We need a low tugger AGV for factories that move parts on roll carts. It drives under a cart, catches it from below and tows it on the cart's own castors, up to 500 kg on a level floor at 40 m/min or better. Nothing rides on its deck. It should last ten hours between charges, with empty runs and stops mixed in. We expect 300 a year. The customers run the vehicles themselves and pay for their own repairs, so one fitter with a hoist should swap whatever drives and steers it within an hour. Keep it under 200 kg.

The carts exist already. Their undersides are 305 to 315 mm above the floor. The catch takes a 25 mm round pin, needs 15 mm of full diameter in it and has 40 mm of height. Picking up a full cart at 0.2 m/s jerks the catch with about 3000 N. There is 500 mm between the cart's castors, and guide rollers 440 mm apart hang down to 250 mm above the floor; they need something hard to run against. The vehicle can be 1.7 m long. It follows 50 mm magnetic tape, forwards only, round curves of 1 m radius, with RFID tags beside the tape. The halls are dry but dusty, with steps and dips of up to 5 mm. Some customers may want a second catching point near the tail later, so keep that possible.

It works among people, so it has to stop for them, to ISO 3691-4. One person must be able to push a dead one out of the aisle, flat battery included. We have our own sheet metal, machining, welding and assembly floors and some printers, plus the usual suppliers for castings, mouldings, extrusions, forgings, springs, grinding, coatings and circuit boards.

---

**What the cart leaves me**

The lowest cart leaves 305 mm. I set the deck at 285 mm, so a 57 mm pin stroke ends at 342 mm: 27 mm into the highest cart, 37 mm into the lowest. The body is 400 mm wide, with an 8 mm steel rail on each side for the guide rollers. That makes 416 mm between rollers 440 mm apart.

For mass I carry 150 kg, but a rough sum of the pieces comes nearer 170 kg, so I use 170 for loads. With the cart, 670 kg moves. At 2 % rolling resistance that needs 670 × 9.81 × 0.02 = 131 N. Starting at 0.3 m/s² adds 201 N, 332 N in all.

**Steering without turning the body**

Two driven wheels fixed in the body are the simplest layout, but every correction to the tape then yaws the whole body. Under a cart the rails have 12 mm of room each side over a half length of 608 mm, which is only about 1°. So I put both wheels in a unit that swivels under the body, with fixed wheels at the tail and castors at the nose. The difference in wheel speed turns the unit, so there is no steering motor to maintain. The rear axle is 708 mm behind the swivel, and a 1 m curve needs asin(708/1000) = 45° of the 90° available.

The unit must turn inside a 394 mm body. With each wheel directly on its motor, two motors of 139 mm and two 50 mm wheels make 378 mm; the diagonal with a 150 mm wheel is 407 mm, too much. So the motors lie side by side, one ahead of the axle and one behind, and each drives its wheel by a 06B chain. The frame then sweeps a 181 mm radius. Only the tape sensor reaches further, to 222 mm, and past about 47° it swings out through an opening in the skirt. The same openings give access to the brake releases.

A frame of 40 mm profiles would leave 320 mm inside, less than the 362 mm that the unit sweeps. The body is therefore a welded 3 mm shell, with 8 mm plates where the wheels, drive and pin load it.

**Pull, grip and braking**

Each 100 W motor gives 4.3 N·m after its 15:1 gearhead, and the chain doubles it to 8.6 N·m. Two wheels of 75 mm radius pull 2 × 8.6/0.075 = 229 N steadily, and 453 N at the 17 N·m peak. At 3000 rpm the wheels turn at 100 rpm, or 47 m/min. The wheels run on two 6204 bearings each, on fixed axles, so the gearheads carry no wheel load.

Grip comes from a spring in the hollow 50 mm column on which the unit swivels. It is 46.5 mm compressed at 13 N/mm, about 605 N. With roughly 250 N of the unit's own weight, the wheels press with about 855 N. In a 5 mm dip that falls to 790 N.

The column's two bushes are 80 mm apart. At peak pull they carry about 750 and 1200 N, only 1.2 MPa, but at a friction of 0.1 they can hold back some 200 N of the spring. The rated 229 N in a dip then needs a floor friction of about 0.33. The peak needs up to 0.77, which a dusty floor may not give.

A cross shaft lets the unit rock 3° each way. The 0.5 N·m motor brakes give 2 × 0.5 × 30/0.075 = 400 N at the floor. From 0.85 m/s, the overspeed limit, 670 kg stops in 0.61 m. With 0.3 s of response that makes 0.86 m, inside the scanner's field, which reaches 1 m ahead of the safety edge, if the floor gives a friction of about 0.6. Dust may not, so the field must outreach the longest stop measured on it with a full cart, and will halt the vehicle more often.

**A pin that may miss**

A motor pushing the pin straight up would stall or bend something whenever the cart is not yet in place. Here two springs lift the pin, with 89 N at the bottom and 25 N at the top against 10 N of weight, and a worm gearmotor's crank only presses it down. The crank goes to its top position and the pin snaps up when it finds the catch. At a 31.5 mm radius, 8 N·m gives 254 N against the springs. The worm holds without a brake.

The 3000 N jerk acts at up to 73 mm above the middle of the upper bush, when the vehicle stands in a dip and the highest cart on a step. That bends the 25 mm hardened rod with 143 MPa and loads the bush with 6.7 kN, or 10.7 MPa. The guide's spigot sits in an 8 mm beam that takes the pull to both side walls. A wiper keeps dust out.

**Moving a dead one**

Each brake has a latching hand release, and a switch on each stops the vehicle from driving while either is over. With power left, an electric cylinder and a rocker also lift the drive wheels 15 mm off the floor. The lift needs about 1050 N at the roller, and the cylinder's 1500 N gives about 1540 N there at the top.

**Energy, safety and cables**

Two 12 V, 75 Ah AGM batteries hold 1800 Wh. Their 46 kg also holds the body down against the drive spring. They stand close behind the drive, and their bay vents forwards, away from the electrics.

The scanner looks through a slot round the nose, 148 mm above the floor. Tags choose its field, and a safety controller checks that field against both wheel speeds. A two-channel safety edge of foam wraps the nose. It is 140 mm deep in front, but only 12 mm at the sides, to stay clear of the carts' castors; in bends the scanner's side field has to stop the vehicle. Fuses, drivers, relays and control board share one plate over the rear wheels, where a fitter reaches them from above.

Since the unit turns only 90° each way, its three leads take a slack half turn round the column and need no slip ring. One plug parts them from the harness.

**Making 300 a year**

Laser cutting, bending and rolling suit this number, and holes can change without tools. Wheel pads are tapped flat, before welding; bores that must line up are reamed after it. Shafts, hubs and sleeves are turned. The column is ground where it runs in its bushes, while the tow pin is bought as ground rod and only finished at its ends. The tyres are moulded onto knurled aluminium hubs, with 1° of draft each way from the middle. The tag reader's bracket is printed in PA12 to keep steel away from its coil.

**Assembly and service**

The body is welded and powder coated, then gets its safety edge, idle wheels, pin unit and lift cylinder. The drive unit is built on the bench. The body is lowered over it on two eyes and two lugs, and held by four M10 bolts and two dowels. One clevis pin and one plug complete the connection. Electrics, panel, batteries and covers follow. A drive swap reverses those few steps.

**Check against the brief**

- Tow 500 kg: steady pull met, 229 N against 131 N. Starting on dusty or uneven floor: to be tested. It takes 332 N, a friction of about 0.5 in a dip; if the wheels slip, they need a stronger spring.
- 40 m/min: met, 47.
- Ten hours: to be tested. Towing draws 170 W; using 80 % of the charge allows a mean of 144 W. Constant towing would last 8.5 hours, so a real shift's mean must be worked out; a higher one needs larger batteries.
- Under 200 kg: met on paper at 150 to 170 kg; to be weighed.
- Height: met, 292 mm over the antenna, 13 mm below the lowest cart. With the vehicle on a 5 mm step and the cart in a 5 mm dip that leaves 3 mm, where an antenna 4 mm taller would touch. So the dome is only 22 mm high, and the pin collar's screws have button heads. The low antenna's radio range is to be tested.
- Catch: met, on a level floor with at least 25 mm of full diameter, and at most 37 mm of its 40 mm height. A stroke of 50 mm would miss by 1 mm under the highest cart when the front castors stand in a 5 mm dip, which lowers the pin by 4 mm, and by 6 mm if the cart also stands on a 5 mm step. The 57 mm are just enough with all idle wheels in dips too: 25 - 5 - 5 = 15 mm. Nothing is left for tolerances and worn wheels, so these must be added up and the stroke lengthened to suit. On uneven floor the lowest catch's roof may stop the pin at 50 mm, so the switch that reports it up sits low enough to see it there.
- 3000 N jerk: met in pin and bushes, as such rod stands over 200 MPa in repeated bending and such bushes 140 MPa; the welded beam is to be tested.
- Width and length: met, 436 mm, or 440 mm with the drive turned about 74°, and 1661 mm with the safety edge; 500 and 1700 mm are allowed.
- Guide rollers: met, by steel rails down to 245 mm, past the rollers' 250 mm. With square ends, a vehicle more than 12 mm off line could strike a roller with the rail's 8 mm step, so the front ends are milled to a taper, down to 1 mm over a length of 65 mm.
- Tape and 1 m curves: met by geometry.
- Tags: to be tested on straight tape, since the reader looks down on the centre line. It sits 342 mm ahead of the swivel and leaves the tape in curves, so tags must lie before them. If it misses those beside the tape, it must move to their side.
- 5 mm steps and dips: met for travel on new tyres, with 10 mm down, 15 mm up and 25 mm under the lowest parts. The 10 mm is just used up when the drive stands in a dip and all four idle wheels on steps. Worn tyres would hang free there, so the sleeve must be shortened, and the rocker's lower end and the tie rod's nut set to let the column sink further. Grip is to be tested.
- Second catching point: missed in part. The deck has its opening, but the electrics below would have to move, the floor of their bay be cut and a beam be added for the pull. Before release a layout must show where the electrics can go. Will the buyer accept all that work as part of a later conversion?
- ISO 3691-4: missed in part, for want of a second emergency stop; the rest is to be tested. A safety edge with 12 mm of rubber would be too shallow in front: braking from 0.1 m/s takes 8 mm, which leaves little for response, and from the 0.15 m/s that the narrow field allows it takes 19 mm. With 0.3 s of response the front needs at least 45 + 19 = 64 mm of give, so the foam there is 140 mm deep and must have 70 mm left to give after it switches. If the stops measured on dust are longer, it must be deeper still; 39 mm of the permitted length are free for that. While towing, the emergency stop is hidden under the cart: a second one must be added within reach, and the scanner's field made as wide as the cart.
- Pushed by one person: to be tested with a flat battery, because the gears then turn too. A caught cart comes along, since the pin can't be lowered without power; if both are too heavy to push, the pin needs a hand release.
- Drive swap within an hour: to be tested.
- Dust: to be tested. The tow pin has a wiper, but the column's bushes have no seal and the chains are only covered.

The layout for the tail and the changes that must be made aren't in the model that follows yet, and its release waits for them, though not for the conversion.

design.py (build123d, millimetres) builds the pieces and their assembly, and ends with product, the parts list, where each made piece names the folder of its shop programs. Part 1 of 4:

FILE: design.py
"""Low-profile tunnel tugger AGV. x to its right, y forward from its rear end, z up from the floor."""

import math
from functools import cache

from build123d import *


# ---------------------------------------------------------------- body
LENGTH, WIDTH, HEIGHT = 1515, 400, 285
SKIRT = 30  # floor to the lower edge of the walls
WALL = 3  # walls, decks and bulkheads; also their inside bend radius
PLATE = 8  # bridge, wheel pads and drive frame
CORNER = 100  # outer radius of all four corners
RECESS = 22  # the rear wall lies this far behind the corners
HALF, INSIDE, FLAT = WIDTH / 2, WIDTH / 2 - WALL, WIDTH / 2 - CORNER
UNDER_DECK = HEIGHT - WALL
NOSE_SEAM = 1355  # butt weld between the sides and the nose, ground flush
SLOPE_Y, SLOPE = 1150, 3  # from here the deck falls toward the nose, degrees
WELD_GAP, LID_GAP = 0.2, 1.5
DRIVE_Y, PIN_Y = 868, 1072
OPENING_BOTTOM, OPENING_TOP, OPENING_Z, OPENING_R = 300, 175, 163, 15  # in the skirt, beside the drive
BAND_FROM, BAND_TO, BAND_H, BAND_T = 125, 1405, 40, 8
BAND_TAPER, BAND_TIP = 1340, 1  # from here the front end tapers to this thickness, so that a cart's roller runs up on it
BAND_SCREWS = [(155 + 235 * k, 260) for k in range(6)]  # y, z
LAMP_AT = (1398, 210)
GRILLE_AT, GRILLE_SIZE, GRILLE_T, SOUNDER_PITCH = (1304, 198), (72, 76), 1.5, 53
SOCKET_AT, SOCKET_BODY, SOCKET_PITCH = (636, 120), (20, 22), 35
ISOLATOR_AT, ISOLATOR_SIZE, ISOLATOR_BOSS, ISOLATOR_PITCH = (150, 198), (56, 30), 42, 44  # the battery switch, in the right wall
PANEL_HOLE = 22.3  # IEC 60947-5-1, for 22 mm controls and lamps
SCANNER_Y, SCANNER_SLOT, SCANNER_WRAP = 1470, (130, 166), 45  # it looks through a slot that runs so many degrees round both corners
SHELF_Z, SHELF_T, SHELF_W, SHELF_Y = 76, 4, 90, (1340, 1395, 1508)  # carries the scanner; its rear end, web and front end
SHELF_SCREWS = [(x, y) for x in (-30, 30) for y in (1350, 1374)]
HOOD_Z, HOOD_T = 178, 2  # it shuts the scanner's slot off from the nose's electrics
GLAND_D, GLAND_PITCH, GLAND_Z = 12, 1.5, 160  # cable glands M12, EN 62444; the height of those in the hood
REAR_BULKHEAD, MID_BULKHEAD, FRONT_BULKHEAD = 328, 597, 1175  # their rear faces
FLOOR_Z = 33  # underside of bulkheads and battery tray
WALL_GROMMET = (20, 15)  # hole and bore
CABLE_X, CABLE_Z = 184, (208, 234, 260)  # three cable ways along each wall
WALL_WAYS = [(x, z) for x in (-CABLE_X, CABLE_X) for z in CABLE_Z]
FRONT_WAYS = WALL_WAYS[1:3]
SADDLES = [(x, y, z) for x, z in WALL_WAYS if z > CABLE_Z[0] for y in (720, 960)]  # they carry the cables past the drive
VENTS, VENT_SIZE = [(side * x, 262) for side in (-1, 1) for x in (40, 90, 140)], (40, 8)  # they let the batteries' gas out, away from the electrics
EYE_X, EYE_Y = 150, 968  # two lifting eyes under the front of the lid
LIFT_LUG_X, LIFT_LUG_AT, LIFT_LUG_R, LIFT_LUG_HOLE = 80, (305, 264), 15, 14  # two lifting lugs under the rear of the lid; their holes lie above and between the battery leads
LEDGE_W, LEDGE_T, LEDGE_FROM = 20, 8, 150  # the lid and the rear deck lie on it

# ---------------------------------------------------------------- deck
LID_FROM, LID_TO = 211, 990
LID_SCREWS = [(x, y) for x in (-187, 187) for y in (270, 950)]
PULLS, PULL_SIZE, PULL_POCKET, PULL_PITCH, PULL_T = (248, 940), (92, 54), (62, 34), 82, 2
PLUG_HOLE, PLUG_Y = 22, 812  # a sight hole over the lift; its plug keeps fingers out
DECK_SCREWS, JOINT_SCREWS = [(-182, 175), (182, 175)], [(-130, 198), (130, 198)]
JOINT_STRIP, JOINT_STRIP_Y = (328, 40, 4), 206  # under the joint of lid and rear deck; it comes off with the deck
BLANK_Y, BLANK_D, BLANK_T, BLANK_PITCH, REAR_PIN_HOLE = 125, 110, 2, (60, 74), 64  # covers the place of a second pin
COLLAR, COLLAR_PITCH, PIN_HOLE = 76, 60, 28

# ---------------------------------------------------------------- control panel, measured along the sloping deck
PANEL_FROM, PANEL_TO, PANEL_W, PANEL_RIM, PANEL_DEPTH, PANEL_T = 15, 350, 230, 22, 12, 2
PANEL_CORNER = 28  # its two rear corners are cut off
PANEL_SCREWS = [(x, y) for x in (-106, 106) for y in (70, 310)]
DOME_AT, DOME_D, DOME_H, DOME_HOLE = (-15, 72), 56, 22, 16.5
SCREEN_AT, SCREEN_SIZE, SCREEN_CUT, SCREEN_PITCH, SCREEN_T = (0, 172), (166, 120), (140, 96), (154, 108), 5
STOP_AT, START_AT, KEY_AT = (-62, 272), (0, 284), (62, 284)

# ---------------------------------------------------------------- idle wheels, batteries and electrics
CASTOR_PLATE, CASTOR_PITCH, CASTOR_T = (100, 85), (80, 60), 2.5
CASTOR_D, CASTOR_W, CASTOR_H, CASTOR_TRAIL, CASTOR_X, CASTOR_Y = 80, 30, 108, 32, 118, 1320
REAR_D, REAR_W, REAR_H, REAR_X, REAR_Y = 100, 32, 125, 150, 160
FRONT_PAD_TO = 1385
READER_Y, READER_SIZE, READER_Z, READER_PITCH, READER_EARS = 1210, (80, 56, 20), 30, 56, 104
READER_WAY = (0, 1262)
BATTERY, POST_AT = (168, 260, 205), (55, 100, 212)  # 12 V 75 Ah; terminals from the middle of its base
BATTERY_X, BATTERY_Y, BATTERY_Z = 89, (REAR_BULKHEAD + WALL + MID_BULKHEAD) / 2, FLOOR_Z + WALL
BATTERY_WAYS = [(side * (BATTERY_X + POST_AT[0]), BATTERY_Z + POST_AT[2]) for side in (-1, 1)]
TRAY_W, TRAY_H = 356, 40  # takes cases of 166 to 170 by 258 to 262
STRAP_W, STRAP_L, STRAP_H, STRAP_PITCH, STRAP_ROD_L, STRAP_ROD_Z = 70, 160, 20, 110, 240, 30  # its nuts follow cases up to 220 high
PAD_W, PAD_T, PAD_GAP = 25, 4, 3  # foam between the strap and each battery, squeezed by a quarter
STRAP_RODS, STRAP_Z = [(0, BATTERY_Y + way * STRAP_PITCH / 2) for way in (-1, 1)], BATTERY_Z + BATTERY[2] + PAD_GAP
ELECTRICS_SIZE, ELECTRICS_T, ELECTRICS_Y = (330, 240), 2, 168  # the plate lies level over the rear wheels, and all its terminals face up
ELECTRICS_HOLES = [(x, y) for x in (-158, 158) for y in (-70, 110)]
BOARD_AT, BOARD_SIZE, BOARD_PITCH, BOARD_T, BOARD_LIFT, HEADER_H = (68, -62), (160, 100), (150, 90), 1.6, 10, 9
BOARD_HOLES = [(i * BOARD_PITCH[0] / 2, j * BOARD_PITCH[1] / 2) for i in (-1, 0, 1) for j in (-1, 1)]
PLUGS = {"supply": (-46, -42), "relay": (-22, -42), "drivers": (16, -42), "guide": (40, -42), "nose": (72, 0), "signals": (-72, 12), "charge": (-72, -12),
         "pin motor": (-52, 42), "cylinder": (-38, 42), "crank down": (-25.5, 42), "crank up": (-11, 42), "pin up": (12, 42), "rocker down": (28, 42),
         "rocker up": (44, 42), "centre": (60, 42)}  # on the control board
NOSE_BOARD_Y, NOSE_BOARD_SIZE, NOSE_BOARD_PITCH = 1335, (150, 80), (140, 70)
NOSE_BOARD_HOLES = [(i * NOSE_BOARD_PITCH[0] / 2, j * NOSE_BOARD_PITCH[1] / 2) for i in (-1, 0, 1) for j in (-1, 1)]
NOSE_PLUGS = {"trunk": (-35, -24), "stop": (33, -24), "left lamp": (-62, 0), "sounder": (-47, 0), "reader": (-28, 0), "screen": (-5, 0), "stop button": (22, 0),
              "key": (45, 0), "right lamp": (63, 0), "scanner": (-32, 24), "start": (6, 24), "edge": (46, 24)}  # on the nose board
HOOD_WAYS = [(NOSE_PLUGS[name][0], GLAND_Z) for name in ("scanner", "edge")]
DRIVERS_AT, DRIVER_SIZE = [(50, 58), (118, 58)], (62, 96, 34)
FUSE_AT, FUSE_SIZE = (-136, 84), (24, 44, 22)
CONTACTOR_AT, CONTACTOR_SIZE = (-36, 84), (46, 44, 55)
CONTROL_FUSE_AT, CONTROL_FUSE_SIZE = (4, 84), (14, 44, 22)
CONVERTER_AT, CONVERTER_SIZE = (-48, -62), (52, 74, 32)
RAIL_AT, RAIL_SIZE, RAIL_T, RAIL_PITCH = (-116, -62), (70, 35, 7.5), 1, 58  # top-hat rail, EN 60715
RELAY_SIZE, RELAY_Z, CONTROLLER_W = (22.5, 99, 114), 3, 45  # the safety controller is twice as wide as the relay
STRIP_AT, STRIP_PITCH, STRIP_W, STRIP_BASE, STRIP_H, STRIP_POLES = (-40, 30), 10, 19, 8, 15.5, 6
STRIP_HOLES = [(way * STRIP_PITCH * (STRIP_POLES / 2 - 1), 0) for way in (-1, 1)]
EAR, EAR_T = 10, 3  # modules are screwed down through a lug at each end
SCANNER_SIZE, SCANNER_WINDOW, SCANNER_PITCH = (80, 80, 95), (52, 84), (60, 60)  # it scans 148 above the floor
SOUNDER_SIZE, SOCKET_FLANGE = (66, 30), (28, 44, 4)

# ---------------------------------------------------------------- drive unit; "out" runs along the axle from the middle
WHEEL_D, WHEEL_W, WHEEL_OUT, TREAD = 150, 50, 112, 7.5
RIM_RING = (1.5, 12)  # height and width of the knurled ring that keys the tyre
AXLE_Z = WHEEL_D / 2
FRAME_IN, FRAME_HALF, FRAME_LOW, FRAME_HIGH = 77, 154, -50, 55  # side plates: inner face, half length, edges from the axle
FRAME_OUT = FRAME_IN + PLATE
CROSS_T, CROSS_IN, CROSS_H = 10, 20.3, 58
ROCK, ROCK_T, ROCK_HALF, ROCK_Z = 3, 6, 48, 36  # degrees each way; the plate that ends it, at the column's foot
CLIP_PLATE_T, CLIP_PLATE_HALF, CLIP_PLATE_HOLE = 4, 72, 76
END_T, END_SIZE, END_PITCH = 4, (176, 90), (2 * FRAME_IN + PLATE, 54)  # steel end plates; the front one screens the guide sensor from motor and brake
LINK, ROLLER, TOOTH_W, WHEEL_TEETH, PINION_TEETH, LINKS = 9.525, 6.35, 5.3, 30, 15, 44  # chain ISO 606 06B-1
CHAIN_OUT, CHAIN_W, MOTOR_Y = 101, 13.5, 99.79  # the connecting link's clip has room on either side
MOTOR_FLANGE, MOTOR_PITCH, MOTOR_SHAFT, MOTOR_BOSS = 90, 73.5, 15, 36
MOTOR_PLATE, MOTOR_PLATE_T, CLAMP_PITCH, TENSION = 96, 10, 78, 3  # a jack screw draws the plate along its slots; two bolts beside the wheel clamp it
MOTOR_FACE = FRAME_IN - MOTOR_PLATE_T
GEARHEAD_L, MOTOR_L, BRAKE_L, MOTOR_SHAFT_L = 50, 57, 32, 42
RELEASE_ARM, RELEASE_T, RELEASE_HANDLE, RELEASE_SWING = 20, 4, (10, 52), 60  # a brake's hand release is reached through the skirt's opening
RELEASE_FLAG, RELEASE_FLAG_D, RELEASE_FLAG_T = 30, 14, 2  # the release's flag stands upright before a switch only while the brake works
RELEASE_SWITCH_AT = (-MOTOR_Y, RELEASE_FLAG)  # in the side plate that faces the brake
SPEED_AT, SPEED_GAP = (39.5, 23), 1  # a sensor in each side plate counts the teeth of the wheel's sprocket
BEARING = (20, 47, 14)  # 6204
BEARING_OUT, SPACER_L, AXLE_COLLAR, BEARING_PRESS = 115, 10, 27, 0.02  # the hub is bored N7
AXLE_FLANGE, AXLE_FLANGE_T, AXLE_PITCH = 56, 6, 30
HUB_SPIGOT, HUB_BOSS, HUB_RECESS, SPROCKET_CIRCLE = 54, 78, (100, 4), 66
GUARD_T, GUARD_OUT, GUARD_SCREWS, FENCE_FROM, FENCE_TOP = 2, 114, (-20, 60), -60, 79
SENSOR_SIZE, SENSOR_Z, SENSOR_Y, SENSOR_PITCH, SENSOR_LEAD = (120, 45, 16), 25, 198, 100, (-36, 3)  # it stands twice as far from the motor as from the tape
BRACKET_T, BRACKET_FLOOR, BRACKET_SCREWS = 3, -42, [(-25, 10), (25, 10)]
CLIP_AT, CLIP_D, CLIP_T, CLIP_EYE = (0, 50), 11, 1.4, 14.5  # clamps the cable loop to the drive frame
PLUG_AT = (15, 61, -61)  # of each motor, from the middle of its flange

# ---------------------------------------------------------------- column, suspension and lift
COLUMN_D, COLUMN_FOOT, COLUMN_TOP, COLUMN_BORE, COLUMN_FLOOR = 50, 32, 250, 37, 113
FOOT_FLAT, FOOT_TOP, CROSS_SHAFT_D, CROSS_BUSH = 18.4, 107, 20, (23, 11.5, 30, 1.5)
HEAD_D, KEYWAY_W, TONGUE_RELIEF = 45, 8, 7  # a tongue of the lift disc stands in the head's keyway, and takes the blow of the swivel stops
DROP, LIFT, SWIVEL = 10, 15, 90
FRAME_Z, FIXED_T = 176, 10  # underside and thickness of the fixed frame
FRAME_TOP = FRAME_Z + FIXED_T
FIXED_W, FIXED_FROM, FIXED_TO = 300, -133, 72
FIXED_BOLTS, FIXED_DOWELS, DOWEL_D = [(x, y) for x in (-132, 132) for y in (-112, 50)], [(-132, 0), (132, 0)], 8
DOWEL_SLOT = (12, DOWEL_D + 0.3)  # one dowel locates the drive unit; the other, in this slot of the bridge, only clocks it
BRIDGE_FROM, BRIDGE_TO, WINDOW_W, WINDOW_FROM, WINDOW_TO = -160, 125, 224, -128, 92
SLEEVE_D, SLEEVE_Z, SLEEVE_FLANGE, SLEEVE_FLANGE_T, SLEEVE_PITCH = 66, 122, 100, 10, 59
COLUMN_BUSH = (55, 20)  # one at each end of the sleeve
DISC_D, DISC_T, DISC_Z, LUG_W, LUG_R = 124, 10, 234, 16, 86
CLIP_SEAT_D, CLIP_SEAT_Z = 62, 9  # the disc is spot-faced to this thickness under its circlip
FLAG_D, FLAG_L = 15, 30  # hangs under the lug, so that the centre switch sees it over the column's whole travel
FLAG_AT = (0, LUG_R - FLAG_D / 2)
POST_D, BUFFER_D = 16, 26
STOP_POSTS, FRONT_POSTS = [(x, -(LUG_W + BUFFER_D) / 2) for x in (-80, 80)], [(-92, 35), (92, 35)]
TOP_Z, TOP_T, TOP_RECESS = COLUMN_TOP + LIFT, 12, 2
THRUST = (20, 35, 10)  # 51104
THRUST_SEAT = THRUST[1] + 0.5
SEAT_T, MAIN_SPRING = 4, (35, 5)  # outer diameter, wire
SEAT_Z = TOP_Z + TOP_RECESS - THRUST[2] - SEAT_T
SPRING_Z = COLUMN_FLOOR + SEAT_T
CUP_D, CUP_BORE, CUP_DEPTH, TIE_L, TIE_PLAY, TIE_HOLE = 23, 16, 42, 150, DROP + 1, 12  # a tie rod draws the spring up on the bench, and holds it when the top plate is off
LOOP_WAY, LOOP_HOLE, LOOP_GRIP = (52, -52), 30, 0.5  # a slit grommet with a tight hole for each lead clamps the cable loop to the fixed frame
LOOP_LEADS = [(6, (0, -4)), (6, (0, 4)), (4.5, (-6, 0))]  # to both motors and the guide sensor: diameter, and place in the grommet
CONNECTOR_X, CONNECTOR_Z, CONNECTOR_D, CONNECTOR_PLATE = 94, 216, 30, (44, 4)  # one plug parts the drive unit from the harness
CONNECTOR_REAR, CONNECTOR_BARREL, CONNECTOR_END = 20, 16, 54
PIVOT_Y, PIVOT_Z, PIVOT_D, ROCKER_T, LUG_IN = -98, 210, 12, 12, 6.5
FOLLOWER_D, FOLLOWER_W, FOLLOWER_STUD, FOLLOWER_SHANK = 16, 11, 16, (6, 8)  # cam followers KR16, of the rocker and of the pin's crank
ROCKER_EYE, ROCKER_TIP = (3, 45), (50, DISC_Z - FOLLOWER_D / 2 - PIVOT_Z)  # for the cylinder and the follower, from the pivot
SWITCH_AT = (16.5, 22)  # the rocker's upper arm covers one switch just before each end of its swing
CYLINDER_L, CYLINDER_IN, CLEVIS_W, CLEVIS_PIN = 146, 130, 26, 8
CYLINDER_Y, CYLINDER_Z = DRIVE_Y + PIVOT_Y + ROCKER_EYE[0] - CYLINDER_L, PIVOT_Z + ROCKER_EYE[1]
CENTRE_POST_Y, CENTRE_Z = 100, 226

# ---------------------------------------------------------------- tow pin unit; y from the pin's axis
PIN_D, PIN_STROKE = 25, 57
BEAM_FROM, BEAM_TO = -55, 65  # a plate under the deck takes the pull to both walls
PIN_PLATE_Z = UNDER_DECK - 2 * PLATE
BLOCK_W, BLOCK_FROM, BLOCK_TO, BLOCK_H, BLOCK_Z = 92, -18, 32.5, 22, 108
BLOCK_TOP, PIN_SEAT = BLOCK_Z + BLOCK_H / 2, (PIN_D + 0.1, 14)  # a screw from below draws the pin onto the floor of its seat
PIN_L = HEIGHT - BLOCK_TOP + PIN_SEAT[1]
PIN_BUFFER, BUFFER_ROOM = (38, 12), 6  # a rubber ring ends the pin's rise, and gives 3.6 at the hardest snap; roller and slots leave this much room for it
PIN_GUIDE_D, PIN_GUIDE_FLANGE, PIN_GUIDE_PITCH, PILOT_HOLE = 40, (62, 8), 36, 40.3
PIN_GUIDE_Z = BLOCK_TOP + PIN_BUFFER[1] + PIN_STROKE
WIPER_D, PIN_BUSH = 33, (28, 25)  # a plain bush at each end of the guide bears the jerk of coupling
CHEEK_IN, CHEEK_T, CHEEK_FROM, WEB_Y, CHEEK_Z = 48, 4, -20, 55, 94
TAB_Y, TAB_H = (0, 20), 6  # a tab on each cheek stands in a notch of the plate, and places the frame for welding
GUIDE_Y, GUIDE_D, GUIDE_L, GUIDE_PLAY, OVERRUN = -6, 8, 30, 0.8, 1  # the slots only keep the block from turning
ANCHOR_Z, ANCHOR_D, ANCHOR_L = 254, 6, 25
PIN_SPRING, PIN_SPRING_X = (18, 1.6), 64
HOOKS = (BLOCK_Z - (GUIDE_D + PIN_SPRING[1]) / 2, ANCHOR_Z + (ANCHOR_D + PIN_SPRING[1]) / 2)  # the wire's middle at both ends of a spring
CRANK_R, CRANK_HUB, CRANK_T, CRANK_OUT, CRANK_FLAG = (PIN_STROKE + BUFFER_ROOM) / 2, 14, 10, 14, (10, 44)  # the flag reaches further than the arm, which the switches must not see
CRANK_Y, CRANK_Z = WEB_Y + CHEEK_T - CRANK_OUT - CRANK_T / 2, BLOCK_TOP + FOLLOWER_D / 2 + CRANK_R
# The crank's flag stops the motor at bottom and top centre, wherever the pin is; the block tells when the pin has snapped up,
# even if the lowest catch's roof stops it at 50.
PIN_SWITCHES = [(1, CRANK_Y, CRANK_Z), (-1, CRANK_Y, CRANK_Z), (1, 16, BLOCK_TOP + 46)]  # side, y, z: crank down, crank up, pin up
WORM_BOX, WORM_END, WORM_CAN, WORM_SHAFT, WORM_BOSS = (82, 58, 40), 24, (38, 65), (12, 24), 18
WORM_HOLES = [(x, y) for x in (-28, 16) for y in (-21, 21)]

# ---------------------------------------------------------------- bumper: a safety edge round the nose
EDGE_Z, EDGE_LOW, EDGE_H, EDGE_RAIL, EDGE_END = 57, 35, 70, 6, 1400  # the first is the height of its screws and lead
EDGE_FOAM = (12, 140)  # its depth beside the nose and before it
EDGE_SCREWS, EDGE_END_SCREW, EDGE_LEAD_X, EDGE_NIPPLE = (-85, 0, 85), 1408, 60, 8

# ---------------------------------------------------------------- standards
PITCH = {3: 0.5, 4: 0.7, 5: 0.8, 6: 1, 8: 1.25, 10: 1.5}
CLEAR = {3: 3.4, 4: 4.5, 5: 5.5, 6: 6.6, 8: 9, 10: 11}  # ISO 273
CAP_KEY, SMALL_KEY = {3: 2.5, 4: 3, 5: 4, 6: 5, 8: 6, 10: 8}, {3: 2, 4: 2.5, 5: 3, 6: 4, 8: 5}
SHOULDER = {8: (6, 11, 13, 5.5), 10: (8, 13, 16, 7)}  # ISO 7379: thread, its length, head, its height
CAP_HEAD = {3: 5.5, 4: 7, 5: 8.5, 6: 10, 8: 13, 10: 16}  # ISO 4762
BUTTON_HEAD = {3: 5.7, 4: 7.6, 5: 9.5, 6: 10.5, 8: 14}  # ISO 7380
SUNK_HEAD = 2.24  # ISO 10642, times the thread
EDGE_THREAD, SOFT_THREAD, DEEP_THREAD = 8, 13, 16  # blind M4 in plate edges, M6 in aluminium, M8 in shaft ends
GROOVE = {20: (19, 1.2, 2.6), 45: (42.5, 1.75, 4.7), 47: (49.5, 1.75, 4.4)}  # DIN 471, 472: groove, thickness, width
E_CLIP = {8: (6, 0.7, 12), 12: (9, 1.1, 18.5)}  # DIN 6799, by shaft: groove, thickness, outside
CLINCH = {3: (4.2, 6.3, 1.5), 4: (5.4, 7.9, 2), 5: (6.4, 8.7, 2), 6: (8.7, 11, 4)}  # self-clinching nuts: hole, body, height
STANDOFF_D = 4.2  # self-clinching standoffs M3, and their holes
SPACER_H, SPACERS = 10, {3: (5.5, 6, 6), 5: (8, 8, 8.5)}  # hexagon standoffs: across flats, stud, depth of the thread
BUSH_PRESS, DOWEL_PRESS = 0.04, 0.02  # interference of wrapped bushes and of dowels
SWITCH_GAP = 1  # between a proximity switch and what it sees: half its range
LEAD_IN = 0.5  # chamfer at the mouth of a fitted bore
ABOVE, BELOW = (Align.CENTER, Align.CENTER, Align.MIN), (Align.CENTER, Align.CENTER, Align.MAX)

# ---------------------------------------------------------------- places that several pieces share
X, Y, Z = Vector(1, 0, 0), Vector(0, 1, 0), Vector(0, 0, 1)
FLIP = Rot(180, 0, 0)
DRIVE, PIN = Pos(0, DRIVE_Y, 0), Pos(0, PIN_Y, 0)
PANEL = Pos(0, SLOPE_Y, HEIGHT - WALL / 2) * Rot(-SLOPE, 0, 0) * Pos(0, 0, WALL / 2)
PANEL_FLOOR = PANEL * Pos(0, 0, -PANEL_DEPTH)
ELECTRICS = Pos(0, ELECTRICS_Y, REAR_H + PLATE + SPACER_H + ELECTRICS_T)
AXLES = [DRIVE * Rot(0, 0, turn) * Location(Plane((0, 0, AXLE_Z), Y, X)) for turn in (0, 180)]  # right, left
PIVOT = DRIVE * Pos(0, PIVOT_Y, PIVOT_Z)
CYLINDER = Location(Plane((0, CYLINDER_Y, CYLINDER_Z), X, Y))
WORM = Location(Plane((0, WEB_Y + CHEEK_T, CRANK_Z), -X, -Y))


# ================================================================ helpers
def grid(size, at=(0, 0)):
    """The four corners of a rectangle."""
    return [(at[0] + i * size[0] / 2, at[1] + j * size[1] / 2) for i in (-1, 1) for j in (-1, 1)]


def pair(x, y=0):
    return [(-x, y), (x, y)]


def moved(points, by):
    return [(x + by[0], y + by[1]) for x, y in points]


def ears(at, size):
    """The two screw holes of an electrical module."""
    return [(at[0], at[1] + way * (size[1] + EAR) / 2) for way in (-1, 1)]


def facing(point, way):
    """A place whose z points that way."""
    return Location(Plane(point, z_dir=way))


def polygon(*points):
    return Face(Wire.make_polygon([Vector(*p) for p in points]))


def bent(points, thickness, radius):
    """The section of a bent sheet, from the corners of its middle line and the inside radius."""
    points, sides = [Vector(*p) for p in points], []
    ways = [(b - a).normalized() for a, b in zip(points, points[1:])]
    for offset in (thickness / 2, -thickness / 2):
        edges, last = [], points[0] + Z.cross(ways[0]) * offset
        first = last
        for corner, before, after in zip(points[1:], ways, ways[1:]):
            run = (radius + thickness / 2) * math.tan(math.radians(before.get_angle(after)) / 2)
            start, end = corner - before * run + Z.cross(before) * offset, corner + after * run + Z.cross(after) * offset
            if (start - last).length > 1e-6:
                edges.append(Edge.make_line(last, start))
            edges.append(Edge.make_tangent_arc(start, before, end))
            last = end
        end = points[-1] + Z.cross(ways[-1]) * offset
        sides.append((first, end, edges + [Edge.make_line(last, end)]))
    (a, b, left), (c, d, right) = sides
    return Face(Wire([*left, *right, Edge.make_line(a, c), Edge.make_line(b, d)]))


def section(*points):
    """Half the section of a round piece about z, as (diameter, z)."""
    return polygon(*[(d / 2, 0, z) for d, z in points])


def drill_point(d):
    return d / 2 / math.tan(math.radians(59))


@cache
def blind_thread(d, length):
    """A blind tapped hole along -z, with its core hole and the drill's point."""
    core, depth = round(d - PITCH[d] + 0.01, 1), length + 2 * PITCH[d]
    return Solid.revolve(section((0, 0), (d, 0), (d, -length), (core, -length), (core, -depth), (0, -depth - drill_point(core))), 360, Axis.Z)


def holes(points, d):
    """Round holes in the open sketch."""
    with Locations(*points):
        Circle(d / 2, mode=Mode.SUBTRACT)


def fitted_bore(d, start, end):
    """A bore between two faces of the open part, with a lead-in at both mouths."""
    start, end = Vector(start), Vector(end)
    with Locations(facing(start, start - end), facing(end, end - start)):
        CounterSinkHole(d / 2, d / 2 + LEAD_IN, (end - start).length, 90)


def span(x, y, radius=0, mode=Mode.ADD):
    """A rectangle in the open sketch, from its ranges in x and y."""
    with Locations((sum(x) / 2, sum(y) / 2)):
        if radius:
            RectangleRounded(x[1] - x[0], y[1] - y[0], radius, mode=mode)
        else:
            Rectangle(x[1] - x[0], y[1] - y[0], mode=mode)


def hull(*circles):
    """The outline drawn tight round circles (x, y, radius), given anticlockwise."""
    lines = []
    for (ax, ay, ra), (bx, by, rb) in zip(circles, circles[1:] + circles[:1]):
        turn = math.atan2(by - ay, bx - ax) - math.acos((ra - rb) / math.hypot(bx - ax, by - ay))
        out = Vector(math.cos(turn), math.sin(turn))
        lines.append((Vector(ax, ay) + out * ra, Vector(bx, by) + out * rb))
    arcs = [Edge.make_tangent_arc(b, b - a, c) for (a, b), (c, _) in zip(lines, lines[1:] + lines[:1]) if (c - b).length > 1e-6]
    return Face(Wire([Edge.make_line(a, b) for a, b in lines] + arcs))


def deck_z(y):
    return HEIGHT - max(y - SLOPE_Y, 0) * math.tan(math.radians(SLOPE))


def above_slope():
    """Seen from the side: what the sloping nose takes off the walls."""
    return polygon((SLOPE_Y, HEIGHT), (LENGTH + 10, deck_z(LENGTH + 10)), (LENGTH + 10, HEIGHT + 10), (SLOPE_Y, HEIGHT + 10))


# ================================================================ welded body
def side_wall(side):
    """A wall with its rolled rear corner; side is -1 for the left one, which has the sounder and the socket. The right one has the isolator."""
    middle = HALF - WALL / 2
    with BuildPart() as wall:
        with BuildSketch(Plane.XY.offset(SKIRT)):
            add(bent([(side * FLAT, WALL / 2), (side * middle, WALL / 2), (side * middle, NOSE_SEAM)], WALL, CORNER - WALL))
        extrude(amount=HEIGHT - SKIRT, dir=Z)
        with BuildSketch(Plane.YZ) as cuts:
            with Locations((DRIVE_Y, 0)):
                Polygon(*pair(OPENING_BOTTOM / 2, SKIRT), *pair(OPENING_TOP / 2, OPENING_Z)[::-1], align=None)
            fillet(cuts.vertices().group_by(Axis.Y)[-1], OPENING_R)
            add(above_slope())
            with Locations(*BAND_SCREWS):
                Circle(CLINCH[5][0] / 2)
            if side < 0:
                with Locations(GRILLE_AT):
                    Circle(SOUNDER_PITCH / 2)
                with Locations(*grid((SOUNDER_PITCH, SOUNDER_PITCH), GRILLE_AT)):
                    Circle(CLEAR[4] / 2)
                with Locations(SOCKET_AT):
                    RectangleRounded(SOCKET_BODY[0] + 1, SOCKET_BODY[1] + 1, 1.5)
                    with Locations((0, -SOCKET_PITCH / 2), (0, SOCKET_PITCH / 2)):
                        Circle(3 / 2)
            else:
                with Locations(ISOLATOR_AT):
                    Circle(ISOLATOR_BOSS / 2 + 0.5)
                with Locations(*grid((ISOLATOR_PITCH, ISOLATOR_PITCH), ISOLATOR_AT)):
                    Circle(CLEAR[5] / 2)
        extrude(amount=WIDTH, both=True, mode=Mode.SUBTRACT)
    return wall.part


def make_left_side():
    return side_wall(-1)


def make_right_side():
    return side_wall(1)


def make_nose():
    x, y = HALF - WALL / 2, LENGTH - WALL / 2
    low, high = SCANNER_SLOT
    centre = Vector(FLAT, LENGTH - CORNER)
    end = centre + 2 * CORNER * Y.rotate(Axis.Z, -SCANNER_WRAP)
    with BuildPart() as slot:
        with BuildSketch(Plane.XY.offset(low)):
            Polygon(*pair(centre.X, centre.Y), *pair(end.X, end.Y)[::-1], align=None)
        extrude(amount=high - low)
        fillet([edge for edge in slot.edges() if abs((edge % 0).Y) > 0.1], 6)
    with BuildPart() as nose:
        with BuildSketch(Plane.XY.offset(SKIRT)):
            add(bent([(-x, NOSE_SEAM), (-x, y), (x, y), (x, NOSE_SEAM)], WALL, CORNER - WALL))
        extrude(amount=HEIGHT - SKIRT, dir=Z)
        with BuildSketch(Plane.YZ):
            add(above_slope())
            with Locations(LAMP_AT):
                Circle(PANEL_HOLE / 2)
            with Locations((EDGE_END_SCREW, EDGE_Z)):
                Circle(CLEAR[4] / 2)
        extrude(amount=WIDTH, both=True, mode=Mode.SUBTRACT)
        with BuildSketch(Plane.XZ.offset(-LENGTH)):
            with Locations(*[(at, EDGE_Z) for at in EDGE_SCREWS]):
                Circle(CLEAR[4] / 2)
            with Locations((EDGE_LEAD_X, EDGE_Z)):
                Circle(EDGE_NIPPLE / 2 + 1)
        extrude(amount=WALL, mode=Mode.SUBTRACT)
        add(slot.part, mode=Mode.SUBTRACT)
    return nose.part


def make_rear_wall():
    x, y = FLAT - WALL / 2, RECESS + WALL / 2
    with BuildPart() as wall:
        with BuildSketch(Plane.XY.offset(SKIRT)):
            add(bent([(-x, 0), (-x, y), (x, y), (x, 0)], WALL, WALL))
        extrude(amount=HEIGHT - SKIRT, dir=Z)
    return wall.part


def make_front_deck():
    z = HEIGHT - WALL / 2
    opening = PANEL_W / 2 - PANEL_RIM + PANEL_T + 1
    with BuildPart() as deck:
        with BuildSketch(Plane.YZ):
            add(bent([(LID_TO, z), (SLOPE_Y, z), (LENGTH, deck_z(LENGTH) - WALL / 2)], WALL, 2 * WALL))
        extrude(amount=HALF, both=True)
        with BuildSketch():
            span((WELD_GAP - INSIDE, INSIDE - WELD_GAP), (0, LENGTH - WALL - WELD_GAP), CORNER - WALL - WELD_GAP)
            holes([(0, PIN_Y)], PIN_HOLE)
            holes(grid((COLLAR_PITCH, COLLAR_PITCH), (0, PIN_Y)), CLEAR[6])
        extrude(amount=HEIGHT + 1, mode=Mode.INTERSECT)
        with BuildSketch(Plane(PANEL)):
            span((-opening, opening), (PANEL_FROM + PANEL_RIM - PANEL_T - 1, PANEL_TO - PANEL_RIM + PANEL_T + 1), 2)
            with Locations(*PANEL_SCREWS):
                Circle(CLINCH[4][0] / 2)
        extrude(amount=2 * WALL, both=True, mode=Mode.SUBTRACT)
    return deck.part


def make_rear_bulkhead():
    with BuildPart() as wall:  # parts the batteries from the electrics
        with BuildSketch(Plane.XZ):
            span((-INSIDE, INSIDE), (FLOOR_Z, UNDER_DECK - LEDGE_T))
            span((LEDGE_W + 1 - INSIDE, INSIDE - LEDGE_W - 1), (FLOOR_Z, UNDER_DECK))
            holes(WALL_WAYS + BATTERY_WAYS, WALL_GROMMET[0])
        extrude(amount=-WALL)
    return wall.part


def make_mid_bulkhead():
    z = UNDER_DECK - WALL / 2
    with BuildPart() as wall:  # its top flange carries the lid
        with BuildSketch(Plane.YZ):
            add(bent([(WALL / 2, FLOOR_Z), (WALL / 2, z), (30, z)], WALL, WALL))
        extrude(amount=INSIDE - LEDGE_W - 1, both=True)
        with BuildSketch(Plane.XZ):
            span((-INSIDE, INSIDE), (FLOOR_Z, UNDER_DECK - LEDGE_T))
        extrude(amount=-WALL)
        with BuildSketch(Plane.XZ):
            with Locations(*WALL_WAYS):
                Circle(WALL_GROMMET[0] / 2)
            with Locations(*VENTS):
                SlotOverall(*VENT_SIZE)
        extrude(amount=-WALL, mode=Mode.SUBTRACT)
    return wall.part


def make_front_bulkhead():
    with BuildPart() as wall:
        with BuildSketch(Plane.XZ):
            span((-INSIDE, INSIDE), (FLOOR_Z, round(deck_z(FRONT_BULKHEAD + WALL) - WALL, 1)))
            holes(FRONT_WAYS, WALL_GROMMET[0])
        extrude(amount=-WALL)
    return wall.part


def make_battery_tray():
    x = TRAY_W / 2 - WALL / 2
    with BuildPart() as tray:
        with BuildSketch(Plane.XZ):
            add(bent([(-x, TRAY_H), (-x, WALL / 2), (x, WALL / 2), (x, TRAY_H)], WALL, WALL))
        extrude(amount=MID_BULKHEAD - REAR_BULKHEAD - WALL, dir=Y)
        with Locations(*moved(STRAP_RODS, (0, -REAR_BULKHEAD - WALL))):
            Hole(CLINCH[6][0] / 2, WALL)
    return tray.part


def make_ledge():
    with BuildPart() as ledge:
        with BuildSketch() as outline:
            span((INSIDE - LEDGE_W, INSIDE), (LEDGE_FROM, LID_TO))
            span((INSIDE - LEDGE_W - 10, INSIDE), (LEDGE_FROM, LEDGE_FROM + 50))
            fillet(outline.vertices().group_by(Axis.X)[0], 5)
            holes(LID_SCREWS[2:], 5)
            holes(DECK_SCREWS[1:], 8)
        extrude(amount=LEDGE_T / 2, both=True)
    return ledge.part


def make_rear_ledge():
    with BuildPart() as ledge:
        with BuildSketch():
            span((-80, 80), (0, LEDGE_W))
        extrude(amount=LEDGE_T)
    return ledge.part


def castor_holes(x, y):
    return [hole for at in pair(x, y) for hole in grid(CASTOR_PITCH[::-1], at)]


def make_rear_pad():
    with BuildPart() as pad:  # carries the rear wheels and the electrical plate, and is the closed floor of their bay
        with BuildSketch():
            span((WELD_GAP - INSIDE, INSIDE - WELD_GAP), (WALL + WELD_GAP, LENGTH), CORNER - WALL - WELD_GAP)
            span((-HALF, HALF), (0, REAR_BULKHEAD), mode=Mode.INTERSECT)
            span((-FLAT - WELD_GAP, FLAT + WELD_GAP), (-RECESS, RECESS + WALL + WELD_GAP), 2 * WALL + WELD_GAP, Mode.SUBTRACT)
            holes(castor_holes(REAR_X, REAR_Y), 8)
            holes(moved(ELECTRICS_HOLES, (0, ELECTRICS_Y)), 5)
        extrude(amount=PLATE)
    return pad.part


def make_lifting_lug():
    root, foot = REAR_BULKHEAD - LIFT_LUG_AT[0], REAR_H + PLATE - LIFT_LUG_AT[1]
    with BuildPart() as lug:  # stands on the rear pad, against the bulkhead
        with BuildSketch(Plane.YZ):
            add(hull((1 - LIFT_LUG_R, foot + 1, 1), (root - 6, foot + 6, 6), (root - 1, -LIFT_LUG_R, 1), (0, 0, LIFT_LUG_R)))
            holes([(0, 0)], LIFT_LUG_HOLE)
        extrude(amount=PLATE / 2, both=True)
    return lug.part


def make_front_pad():
    with BuildPart() as pad:  # carries the castors, and is the closed floor of the nose board's bay
        with BuildSketch():
            span((-INSIDE, INSIDE), (FRONT_BULKHEAD + WALL, FRONT_PAD_TO))
            holes(castor_holes(CASTOR_X, CASTOR_Y), 8)
            holes(pair(READER_EARS / 2, READER_Y) + SHELF_SCREWS, 5)
            holes(moved(NOSE_BOARD_HOLES, (0, NOSE_BOARD_Y)), 3)
            holes([READER_WAY], GLAND_D)
        extrude(amount=PLATE)
    return pad.part


def make_scanner_hood():
    y, z = FRONT_PAD_TO + HOOD_T / 2, HOOD_Z + HOOD_T / 2
    with BuildPart() as hood:  # a wall behind the scanner and a roof over it
        with BuildSketch(Plane.YZ):
            add(bent([(y, CASTOR_H), (y, z), (LENGTH, z)], HOOD_T, HOOD_T))
        extrude(amount=HALF, both=True)
        with BuildSketch():
            span((WELD_GAP - INSIDE, INSIDE - WELD_GAP), (0, LENGTH - WALL - WELD_GAP), CORNER - WALL - WELD_GAP)
        extrude(amount=HEIGHT, mode=Mode.INTERSECT)
        with Locations(*[facing((x, y, height), Y) for x, height in HOOD_WAYS]):
            Hole(GLAND_D / 2 + 0.15, HOOD_T)
    return hood.part


def make_bridge():
    with BuildPart() as bridge:
        with BuildSketch():
            span((-INSIDE, INSIDE), (BRIDGE_FROM, BRIDGE_TO))
            span((-WINDOW_W / 2, WINDOW_W / 2), (WINDOW_FROM, WINDOW_TO), 12, Mode.SUBTRACT)
            holes(FIXED_BOLTS, CLEAR[10])
            holes(pair(EYE_X, EYE_Y - DRIVE_Y), 8)
            with Locations(FIXED_DOWELS[1]):
                SlotOverall(*DOWEL_SLOT, mode=Mode.SUBTRACT)
        extrude(amount=PLATE)
        fitted_bore(DOWEL_D + 0.03, FIXED_DOWELS[0], (*FIXED_DOWELS[0], PLATE))
    return bridge.part


def make_pin_beam():
    with BuildPart() as beam:
        with BuildSketch():
            span((-INSIDE, INSIDE), (BEAM_FROM, BEAM_TO))
            holes([(0, 0)], PILOT_HOLE)
            holes(grid((COLLAR_PITCH, COLLAR_PITCH)), CLEAR[6] + 1.4)
        extrude(amount=PLATE)
    return beam.part


def make_cylinder_lug():
    root, toe, foot = MID_BULKHEAD + WALL - CYLINDER_Y, DRIVE_Y + BRIDGE_FROM + 22 - CYLINDER_Y, FRAME_TOP + PLATE - CYLINDER_Z
    with BuildPart() as lug:  # its arm takes the cylinder's force straight to the bridge
        with BuildSketch(Plane.YZ) as outline:
            Polygon((root, foot), (toe, foot), (toe, foot + 10), (10, -28), (10, 8), (root, 18), align=None)
            fillet(outline.vertices().filter_by_position(Axis.X, 0, 20), 8)
            holes([(0, 0)], CLEVIS_PIN + 0.1)
        extrude(amount=PLATE / 2, both=True)
    return lug.part


def make_switch_post():
    top = CENTRE_Z - FRAME_TOP - PLATE
    with BuildPart() as post:  # holds the centre switch
        with BuildSketch(Plane.XZ):
            span((-12, 12), (0, top))
            with Locations((0, top)):
                Circle(12)
            holes([(0, top)], 8)
        extrude(amount=-PLATE)
    return post.part


def make_scanner_shelf():
    (rear, web, front), high, low = SHELF_Y, CASTOR_H - SHELF_T / 2, SHELF_Z + SHELF_T / 2
    with BuildPart() as shelf:  # screwed under the front pad, so that the scanner comes out below
        with BuildSketch(Plane.YZ):
            add(bent([(rear, high), (web, high), (web, low), (front, low)], SHELF_T, SHELF_T))
        extrude(amount=SHELF_W / 2, both=True)
        with Locations(*[(x, y, high) for x, y in SHELF_SCREWS], *[(x, y, low) for x, y in grid(SCANNER_PITCH, (0, SCANNER_Y))]):
            Hole(CLEAR[5] / 2, SHELF_T)
    return shelf.part


# ================================================================ covers and trim
def make_lid():
    with BuildPart() as lid:
        with BuildSketch():
            span((LID_GAP - INSIDE, INSIDE - LID_GAP), (LID_FROM, LID_TO - LID_GAP), 2)
            for y in PULLS:
                with Locations((0, y)):
                    RectangleRounded(PULL_POCKET[0] + 5, PULL_POCKET[1] + 5, 4, mode=Mode.SUBTRACT)
                holes(pair(PULL_PITCH / 2, y), CLINCH[4][0])
            holes([(0, PLUG_Y)], PLUG_HOLE)
            holes(LID_SCREWS, CLEAR[6])
        extrude(amount=WALL)
    return lid.part


def make_rear_deck():
    gap = LID_GAP / 2
    with BuildPart() as deck:
        with BuildSketch():
            span((gap - INSIDE, INSIDE - gap), (WALL + gap, LENGTH), CORNER - WALL - gap)
            span((-HALF, HALF), (0, LID_FROM - gap), mode=Mode.INTERSECT)
            span((-FLAT - gap, FLAT + gap), (-RECESS, RECESS + WALL + gap), 2 * WALL + gap, Mode.SUBTRACT)
            holes(DECK_SCREWS, CLEAR[8])
            holes(JOINT_SCREWS, CLEAR[6])
            holes([(0, BLANK_Y)], REAR_PIN_HOLE)
            holes(grid(BLANK_PITCH, (0, BLANK_Y)), CLINCH[4][0])
        extrude(amount=WALL)
    return deck.part


def make_joint_strip():
    with BuildPart() as strip:
        with BuildSketch():
            with Locations((0, JOINT_STRIP_Y)):
                RectangleRounded(*JOINT_STRIP[:2], 4)
            holes(JOINT_SCREWS, 5)
        extrude(amount=-JOINT_STRIP[2])
    return strip.part


def make_blanking_cover():
    with BuildPart() as cover:
        with BuildSketch():
            Circle(BLANK_D / 2)
            holes(grid(BLANK_PITCH), CLEAR[4])
        extrude(amount=BLANK_T)
    return cover.part


def make_pin_collar():
    with BuildPart() as collar:
        with BuildSketch():
            RectangleRounded(COLLAR, COLLAR, 6)
            holes([(0, 0)], PIN_D + 1)
            holes(grid((COLLAR_PITCH, COLLAR_PITCH)), CLEAR[6])
        extrude(amount=WALL)
    return collar.part


def band(side):
    """The rail on which a cart's guide rollers run; its top follows the deck."""
    with BuildPart() as rail:
        with BuildSketch(Plane.YZ):
            span((BAND_FROM, BAND_TO), (HEIGHT - BAND_H, HEIGHT), 2)
            add(above_slope(), mode=Mode.SUBTRACT)
        extrude(amount=side * BAND_T)
        with BuildSketch():
            Polygon(*[(side * BAND_T, BAND_TAPER), (side * BAND_T, BAND_TO), (side * BAND_TIP, BAND_TO)][::side], align=None)
        extrude(amount=HEIGHT, both=True, mode=Mode.SUBTRACT)
        with Locations(*[facing((side * BAND_T, y, z), side * X) for y, z in BAND_SCREWS]):
            CounterSinkHole(CLEAR[5] / 2, 5 * SUNK_HEAD / 2, BAND_T, 90)
    return rail.part


def make_left_band():
    return band(-1)


def make_right_band():
    return band(1)


def make_grille():
    with BuildPart() as grille:
        with BuildSketch():
            RectangleRounded(*GRILLE_SIZE, 3)
            with GridLocations(0, 6, 1, 8):
                SlotOverall(42, 3, mode=Mode.SUBTRACT)
            holes(grid((SOUNDER_PITCH, SOUNDER_PITCH)), CLEAR[4])
        extrude(amount=GRILLE_T)
    return grille.part


def make_panel_bezel():
    x = PANEL_W / 2
    with BuildPart() as bezel:
        with BuildSketch() as outline:
            span((-x, x), (PANEL_FROM, PANEL_TO))
            chamfer(outline.vertices().group_by(Axis.Y)[0], PANEL_CORNER)
            fillet(outline.vertices(), 6)
            span((PANEL_RIM - x, x - PANEL_RIM), (PANEL_FROM + PANEL_RIM, PANEL_TO - PANEL_RIM), 4, Mode.SUBTRACT)
            holes(PANEL_SCREWS, CLEAR[4])
        extrude(amount=PANEL_T)
    return bezel.part


def make_panel_tray():
    x, z = PANEL_W / 2 - PANEL_RIM + PANEL_T / 2, -PANEL_DEPTH - PANEL_T / 2
    rear, front = PANEL_FROM + PANEL_RIM - PANEL_T / 2, PANEL_TO - PANEL_RIM + PANEL_T / 2
    relief = 2 * PANEL_T
    with BuildPart() as tray:
        with BuildSketch(Plane.XZ.offset(-rear - relief)):
            add(bent([(-x, 0), (-x, z), (x, z), (x, 0)], PANEL_T, PANEL_T))
        extrude(amount=front - rear - 2 * relief, dir=Y)
        with BuildSketch(Plane.YZ):
            add(bent([(rear, 0), (rear, z), (front, z), (front, 0)], PANEL_T, PANEL_T))
        extrude(amount=x - relief, both=True)
        with BuildSketch(Plane.XY.offset(z)):
            with Locations(SCREEN_AT):
                RectangleRounded(SCREEN_CUT[0] + 1, SCREEN_CUT[1] + 1, 2)
            with Locations(*grid(SCREEN_PITCH, SCREEN_AT)):
                Circle(CLINCH[4][0] / 2)
            with Locations(STOP_AT, START_AT, KEY_AT):
                Circle(PANEL_HOLE / 2)
            with Locations(DOME_AT):
                Circle(DOME_HOLE / 2)
        extrude(amount=PANEL_T, both=True, mode=Mode.SUBTRACT)
    return tray.part


# ================================================================ batteries and electrics
def make_battery_strap():
    x = STRAP_W / 2 + WALL
    with BuildPart() as strap:  # a channel over the inner edges of both batteries
        with BuildSketch(Plane.XZ):
            add(bent([(-x, STRAP_H), (-x, WALL / 2), (x, WALL / 2), (x, STRAP_H)], WALL, WALL))
        extrude(amount=STRAP_L / 2, both=True)
        with Locations(*moved(STRAP_RODS, (0, -BATTERY_Y))):
            Hole(CLEAR[6] / 2, WALL)
    return strap.part


MODULES = [(at, DRIVER_SIZE) for at in DRIVERS_AT] + [
    (FUSE_AT, FUSE_SIZE), (CONTACTOR_AT, CONTACTOR_SIZE), (CONTROL_FUSE_AT, CONTROL_FUSE_SIZE), (CONVERTER_AT, CONVERTER_SIZE)
]
MODULE_SCREWS = [hole for at, size in MODULES for hole in ears(at, size)]


def make_electrical_plate():
    with BuildPart() as plate:
        with BuildSketch():
            RectangleRounded(*ELECTRICS_SIZE, 5)
            holes(ELECTRICS_HOLES, CLEAR[5])
            holes(MODULE_SCREWS + moved(pair(RAIL_PITCH / 2), RAIL_AT), CLINCH[4][0])
            holes(moved(STRIP_HOLES, STRIP_AT), CLINCH[3][0])
            holes(moved(BOARD_HOLES, BOARD_AT), STANDOFF_D)
        extrude(amount=-ELECTRICS_T)
    return plate.part


def make_control_board():
    with BuildPart() as board:
        with BuildSketch():
            Rectangle(*BOARD_SIZE)
            holes(BOARD_HOLES, 3.2)
        extrude(amount=BOARD_T)
    return board.part


def make_nose_board():
    with BuildPart() as board:  # a keyed socket for each device in the nose
        with BuildSketch():
            Rectangle(*NOSE_BOARD_SIZE)
            holes(NOSE_BOARD_HOLES, 3.2)
        extrude(amount=BOARD_T)
    return board.part


def make_reader_bracket():
    drop, leg, ear = CASTOR_H - READER_Z - READER_SIZE[2], READER_SIZE[0] / 2, READER_EARS / 2 + 10
    with BuildPart() as bracket:  # plastic, to keep steel away from the reader's coil
        with BuildSketch(Plane.XZ) as outline:
            span((-ear, ear), (-5, 0))
            span((-leg, leg), (-drop, 0))
            span((4 - leg, leg - 4), (12 - drop, 10), mode=Mode.SUBTRACT)
            fillet(outline.vertices().filter_by_position(Axis.Y, 1 - drop, -1).filter_by_position(Axis.X, -leg - 1, leg + 1), 3)
        extrude(amount=15, both=True)
        with Locations(*pair(READER_EARS / 2)):
            Hole(CLEAR[5] / 2, 5)
        with Locations(*[(x, y, -drop) for x, y in pair(READER_PITCH / 2)]):
            Hole(3.4 / 2, 13)  # pilot for a 4.2 thread-forming screw
    return bracket.part

# ================================================================ drive unit
def make_drive_side_plate():
    slot = MOTOR_BOSS / 2 + 1
    with BuildPart() as plate:  # z runs outward along the axle; its own motor's sprocket and the other's brake release slide in through the open slots
        with BuildSketch() as outline:
            span((-FRAME_HALF, FRAME_HALF), (FRAME_LOW, FRAME_HIGH))
            chamfer(outline.vertices(), 4)
            span((MOTOR_Y - TENSION - slot, 2 * FRAME_HALF), (-slot, slot), slot - 1, Mode.SUBTRACT)
            span((-2 * FRAME_HALF, -MOTOR_Y), (-slot, slot), 6, Mode.SUBTRACT)
            with Locations((MOTOR_Y, -CLAMP_PITCH / 2), (MOTOR_Y, CLAMP_PITCH / 2)):
                SlotCenterToCenter(2 * TENSION, CLEAR[8], mode=Mode.SUBTRACT)
            holes(grid((AXLE_PITCH, AXLE_PITCH)), 6)
            holes([RELEASE_SWITCH_AT, SPEED_AT], 8)
        extrude(amount=PLATE)
        fitted_bore(BEARING[0], (0, 0, 0), (0, 0, PLATE))
        with Locations(*[facing((x, FRAME_HIGH, PLATE / 2), Y) for x in GUARD_SCREWS], *[facing((x, y, PLATE / 2), X * x) for x, y in grid((2 * FRAME_HALF, END_PITCH[1]))]):
            add(blind_thread(4, EDGE_THREAD), mode=Mode.SUBTRACT)
    return plate.part


def make_motor_plate():
    with BuildPart() as plate:
        with BuildSketch():
            RectangleRounded(MOTOR_PLATE, MOTOR_PLATE, 4)
            holes([(0, 0)], MOTOR_BOSS + 0.3)
            holes([(0, -CLAMP_PITCH / 2), (0, CLAMP_PITCH / 2)], 8)
        extrude(amount=MOTOR_PLATE_T)
        with Locations(*[(x, y, MOTOR_PLATE_T) for x, y in grid((MOTOR_PITCH, MOTOR_PITCH))]):
            CounterSinkHole(CLEAR[8] / 2, 8 * SUNK_HEAD / 2 + 0.2, MOTOR_PLATE_T, 90)
        with Locations(facing((MOTOR_PLATE / 2, 0, MOTOR_PLATE_T / 2), X)):
            add(blind_thread(5, DEEP_THREAD), mode=Mode.SUBTRACT)
    return plate.part


JACK_AT = (MOTOR_PLATE_T / 2 - FRAME_IN, 0)  # on an end plate


def make_end_plate():
    with BuildPart() as plate:
        with BuildSketch():
            RectangleRounded(*END_SIZE, 4)
            holes(grid(END_PITCH) + [JACK_AT], CLEAR[5])
            holes(BRACKET_SCREWS, 5)
        extrude(amount=END_T)
    return plate.part


def make_cross_plate():
    with BuildPart() as plate:
        with BuildSketch():
            Rectangle(2 * FRAME_IN, CROSS_H)
        extrude(amount=CROSS_T)
        fitted_bore(CROSS_SHAFT_D, (0, 0, 0), (0, 0, CROSS_T))
    return plate.part


def make_rock_plate():
    tilt = math.radians(ROCK)
    reach = COLUMN_D / 2 * math.cos(tilt) + (AXLE_Z - column_profile()[1][1]) * math.sin(tilt)  # the hole meets the column's foot at full tilt
    with BuildPart() as plate:
        with BuildSketch():
            Rectangle(2 * FRAME_IN, 2 * ROCK_HALF)
            Circle(round(reach, 1), mode=Mode.SUBTRACT)
        extrude(amount=-ROCK_T)
    return plate.part


def make_clip_plate():
    with BuildPart() as plate:  # the cable loop lies over it
        with BuildSketch():
            Rectangle(2 * FRAME_IN, 2 * CLIP_PLATE_HALF)
            holes([(0, 0)], CLIP_PLATE_HOLE)
            holes([(CLIP_AT[0], CLIP_AT[1] + CLIP_EYE)], 5)
        extrude(amount=-CLIP_PLATE_T)
    return plate.part


def axle_profile():
    seat, flange, end = BEARING[0], FRAME_OUT + AXLE_FLANGE_T, BEARING_OUT + 2 * BEARING[2] + SPACER_L - 0.5
    spigot, start = seat - 0.02, FRAME_IN + 0.5
    return [(spigot - 1, start), (spigot, start + 0.5), (spigot, FRAME_OUT), (AXLE_FLANGE - 1, FRAME_OUT), (AXLE_FLANGE, FRAME_OUT + 0.5), (AXLE_FLANGE, flange - 0.5),
            (AXLE_FLANGE - 1, flange), (AXLE_COLLAR, flange), (AXLE_COLLAR, BEARING_OUT), (seat, BEARING_OUT), (seat, end - 1), (seat - 2, end)]


def make_axle():
    outside = axle_profile()
    with BuildPart() as axle:
        revolve(section((0, outside[0][1]), *outside, (0, outside[-1][1])))
        with Locations(*[(x, y, FRAME_OUT) for x, y in grid((AXLE_PITCH, AXLE_PITCH))]):
            Hole(CLEAR[6] / 2, AXLE_FLANGE_T)
        with Locations((0, 0, outside[-1][1])):
            add(blind_thread(8, DEEP_THREAD), mode=Mode.SUBTRACT)
    return axle.part


def rim_profile():
    """The face between hub and tyre, from the tyre's middle."""
    rim, half = WHEEL_D - 2 * TREAD, RIM_RING[1] / 2
    ring = rim + 2 * RIM_RING[0]
    return [(rim, -WHEEL_W / 2), (rim, -half - RIM_RING[0]), (ring, -half), (ring, half), (rim, half + RIM_RING[0]), (rim, WHEEL_W / 2)]


def hub_profiles():
    """Outside and bore, both from the sprocket's end; and the circlip's groove as diameter, from, to."""
    seat, face = CHAIN_OUT + TOOTH_W / 2, WHEEL_OUT + WHEEL_W
    start, floor, spigot, bore = seat - 5, face - HUB_RECESS[1], HUB_SPIGOT - 0.03, BEARING[1] - BEARING_PRESS
    clip = BEARING_OUT + 2 * BEARING[2] + SPACER_L + 0.1
    outside = [(spigot - 1, start), (spigot, start + 0.5), (spigot, seat), (HUB_BOSS, seat), (HUB_BOSS, WHEEL_OUT), *[(d, face - WHEEL_W / 2 + z) for d, z in rim_profile()]]
    inside = [(40, start), (40, BEARING_OUT), (bore, BEARING_OUT), (bore, floor - 0.8), (bore + 1.6, floor), (HUB_RECESS[0] - 8, floor), (HUB_RECESS[0], face)]
    groove, thickness, _ = GROOVE[BEARING[1]]
    return outside, inside, (groove, clip, clip + thickness + 0.1)


def make_wheel_hub():
    outside, inside, (groove, low, high) = hub_profiles()
    with BuildPart() as hub:
        revolve(section(*outside, *inside[::-1]))
        with Locations((0, 0, low)):
            Cylinder(groove / 2, high - low, align=ABOVE, mode=Mode.SUBTRACT)
        with Locations(Pos(0, 0, CHAIN_OUT + TOOTH_W / 2) * FLIP):
            with PolarLocations(SPROCKET_CIRCLE / 2, 4):
                add(blind_thread(6, SOFT_THREAD), mode=Mode.SUBTRACT)
    return hub.part


def make_tyre():
    with BuildPart() as tyre:  # polyurethane, 90 Shore A; it leans in 1 degree from the parting line in its middle
        edge, half = WHEEL_D - 0.8, WHEEL_W / 2
        revolve(section((edge - 5, -half), (edge, 2.5 - half), (WHEEL_D, 0), (edge, half - 2.5), (edge - 5, half), *rim_profile()[::-1]))
    return tyre.part


def make_bearing_spacer():
    with BuildPart() as spacer:
        with BuildSketch():
            Circle(AXLE_COLLAR / 2)
            holes([(0, 0)], BEARING[0] + 0.5)
        extrude(amount=SPACER_L)
    return spacer.part


def make_chain_guard():
    y, z, leg = FRAME_HIGH + GUARD_T / 2, GUARD_OUT + GUARD_T / 2, (WHEEL_D / 2 + 4, MOTOR_Y + 32)
    inner, fence = FRAME_IN - 2, WHEEL_OUT - 2 - GUARD_T / 2
    with BuildPart() as guard:  # a roof over the chain, an apron before the motor's sprocket, and a fence that keeps the cable loop off the tyre
        with BuildSketch(Plane.YZ.offset(leg[0])):
            add(bent([(y, inner), (y, z), (-28, z)], GUARD_T, GUARD_T))
        extrude(amount=leg[1] - leg[0], dir=X)
        with BuildSketch(Plane.YZ.offset(FENCE_FROM)):
            add(bent([(y, inner), (y, fence), (FENCE_TOP, fence)], GUARD_T, GUARD_T))
        extrude(amount=leg[0] - 2 * GUARD_T - FENCE_FROM, dir=X)
        with BuildSketch(Plane.XZ.offset(-FRAME_HIGH)):
            span((FENCE_FROM, leg[1]), (inner, fence - 3 * GUARD_T))
        extrude(amount=-GUARD_T)
        with Locations(*[facing((x, y, FRAME_IN + PLATE / 2), Y) for x in GUARD_SCREWS]):
            Hole(CLEAR[4] / 2, GUARD_T)
        with Locations((MOTOR_Y, CLAMP_PITCH / 2 - 1, z)):
            Hole(22 / 2, GUARD_T)  # a socket reaches the upper clamp bolt
    return guard.part


SENSOR_UP = SENSOR_Z + SENSOR_SIZE[1] / 2 - AXLE_Z  # its middle, from the axle's height
SENSOR_HOLES = pair(SENSOR_PITCH / 2, SENSOR_SIZE[1] / 2 - 8)
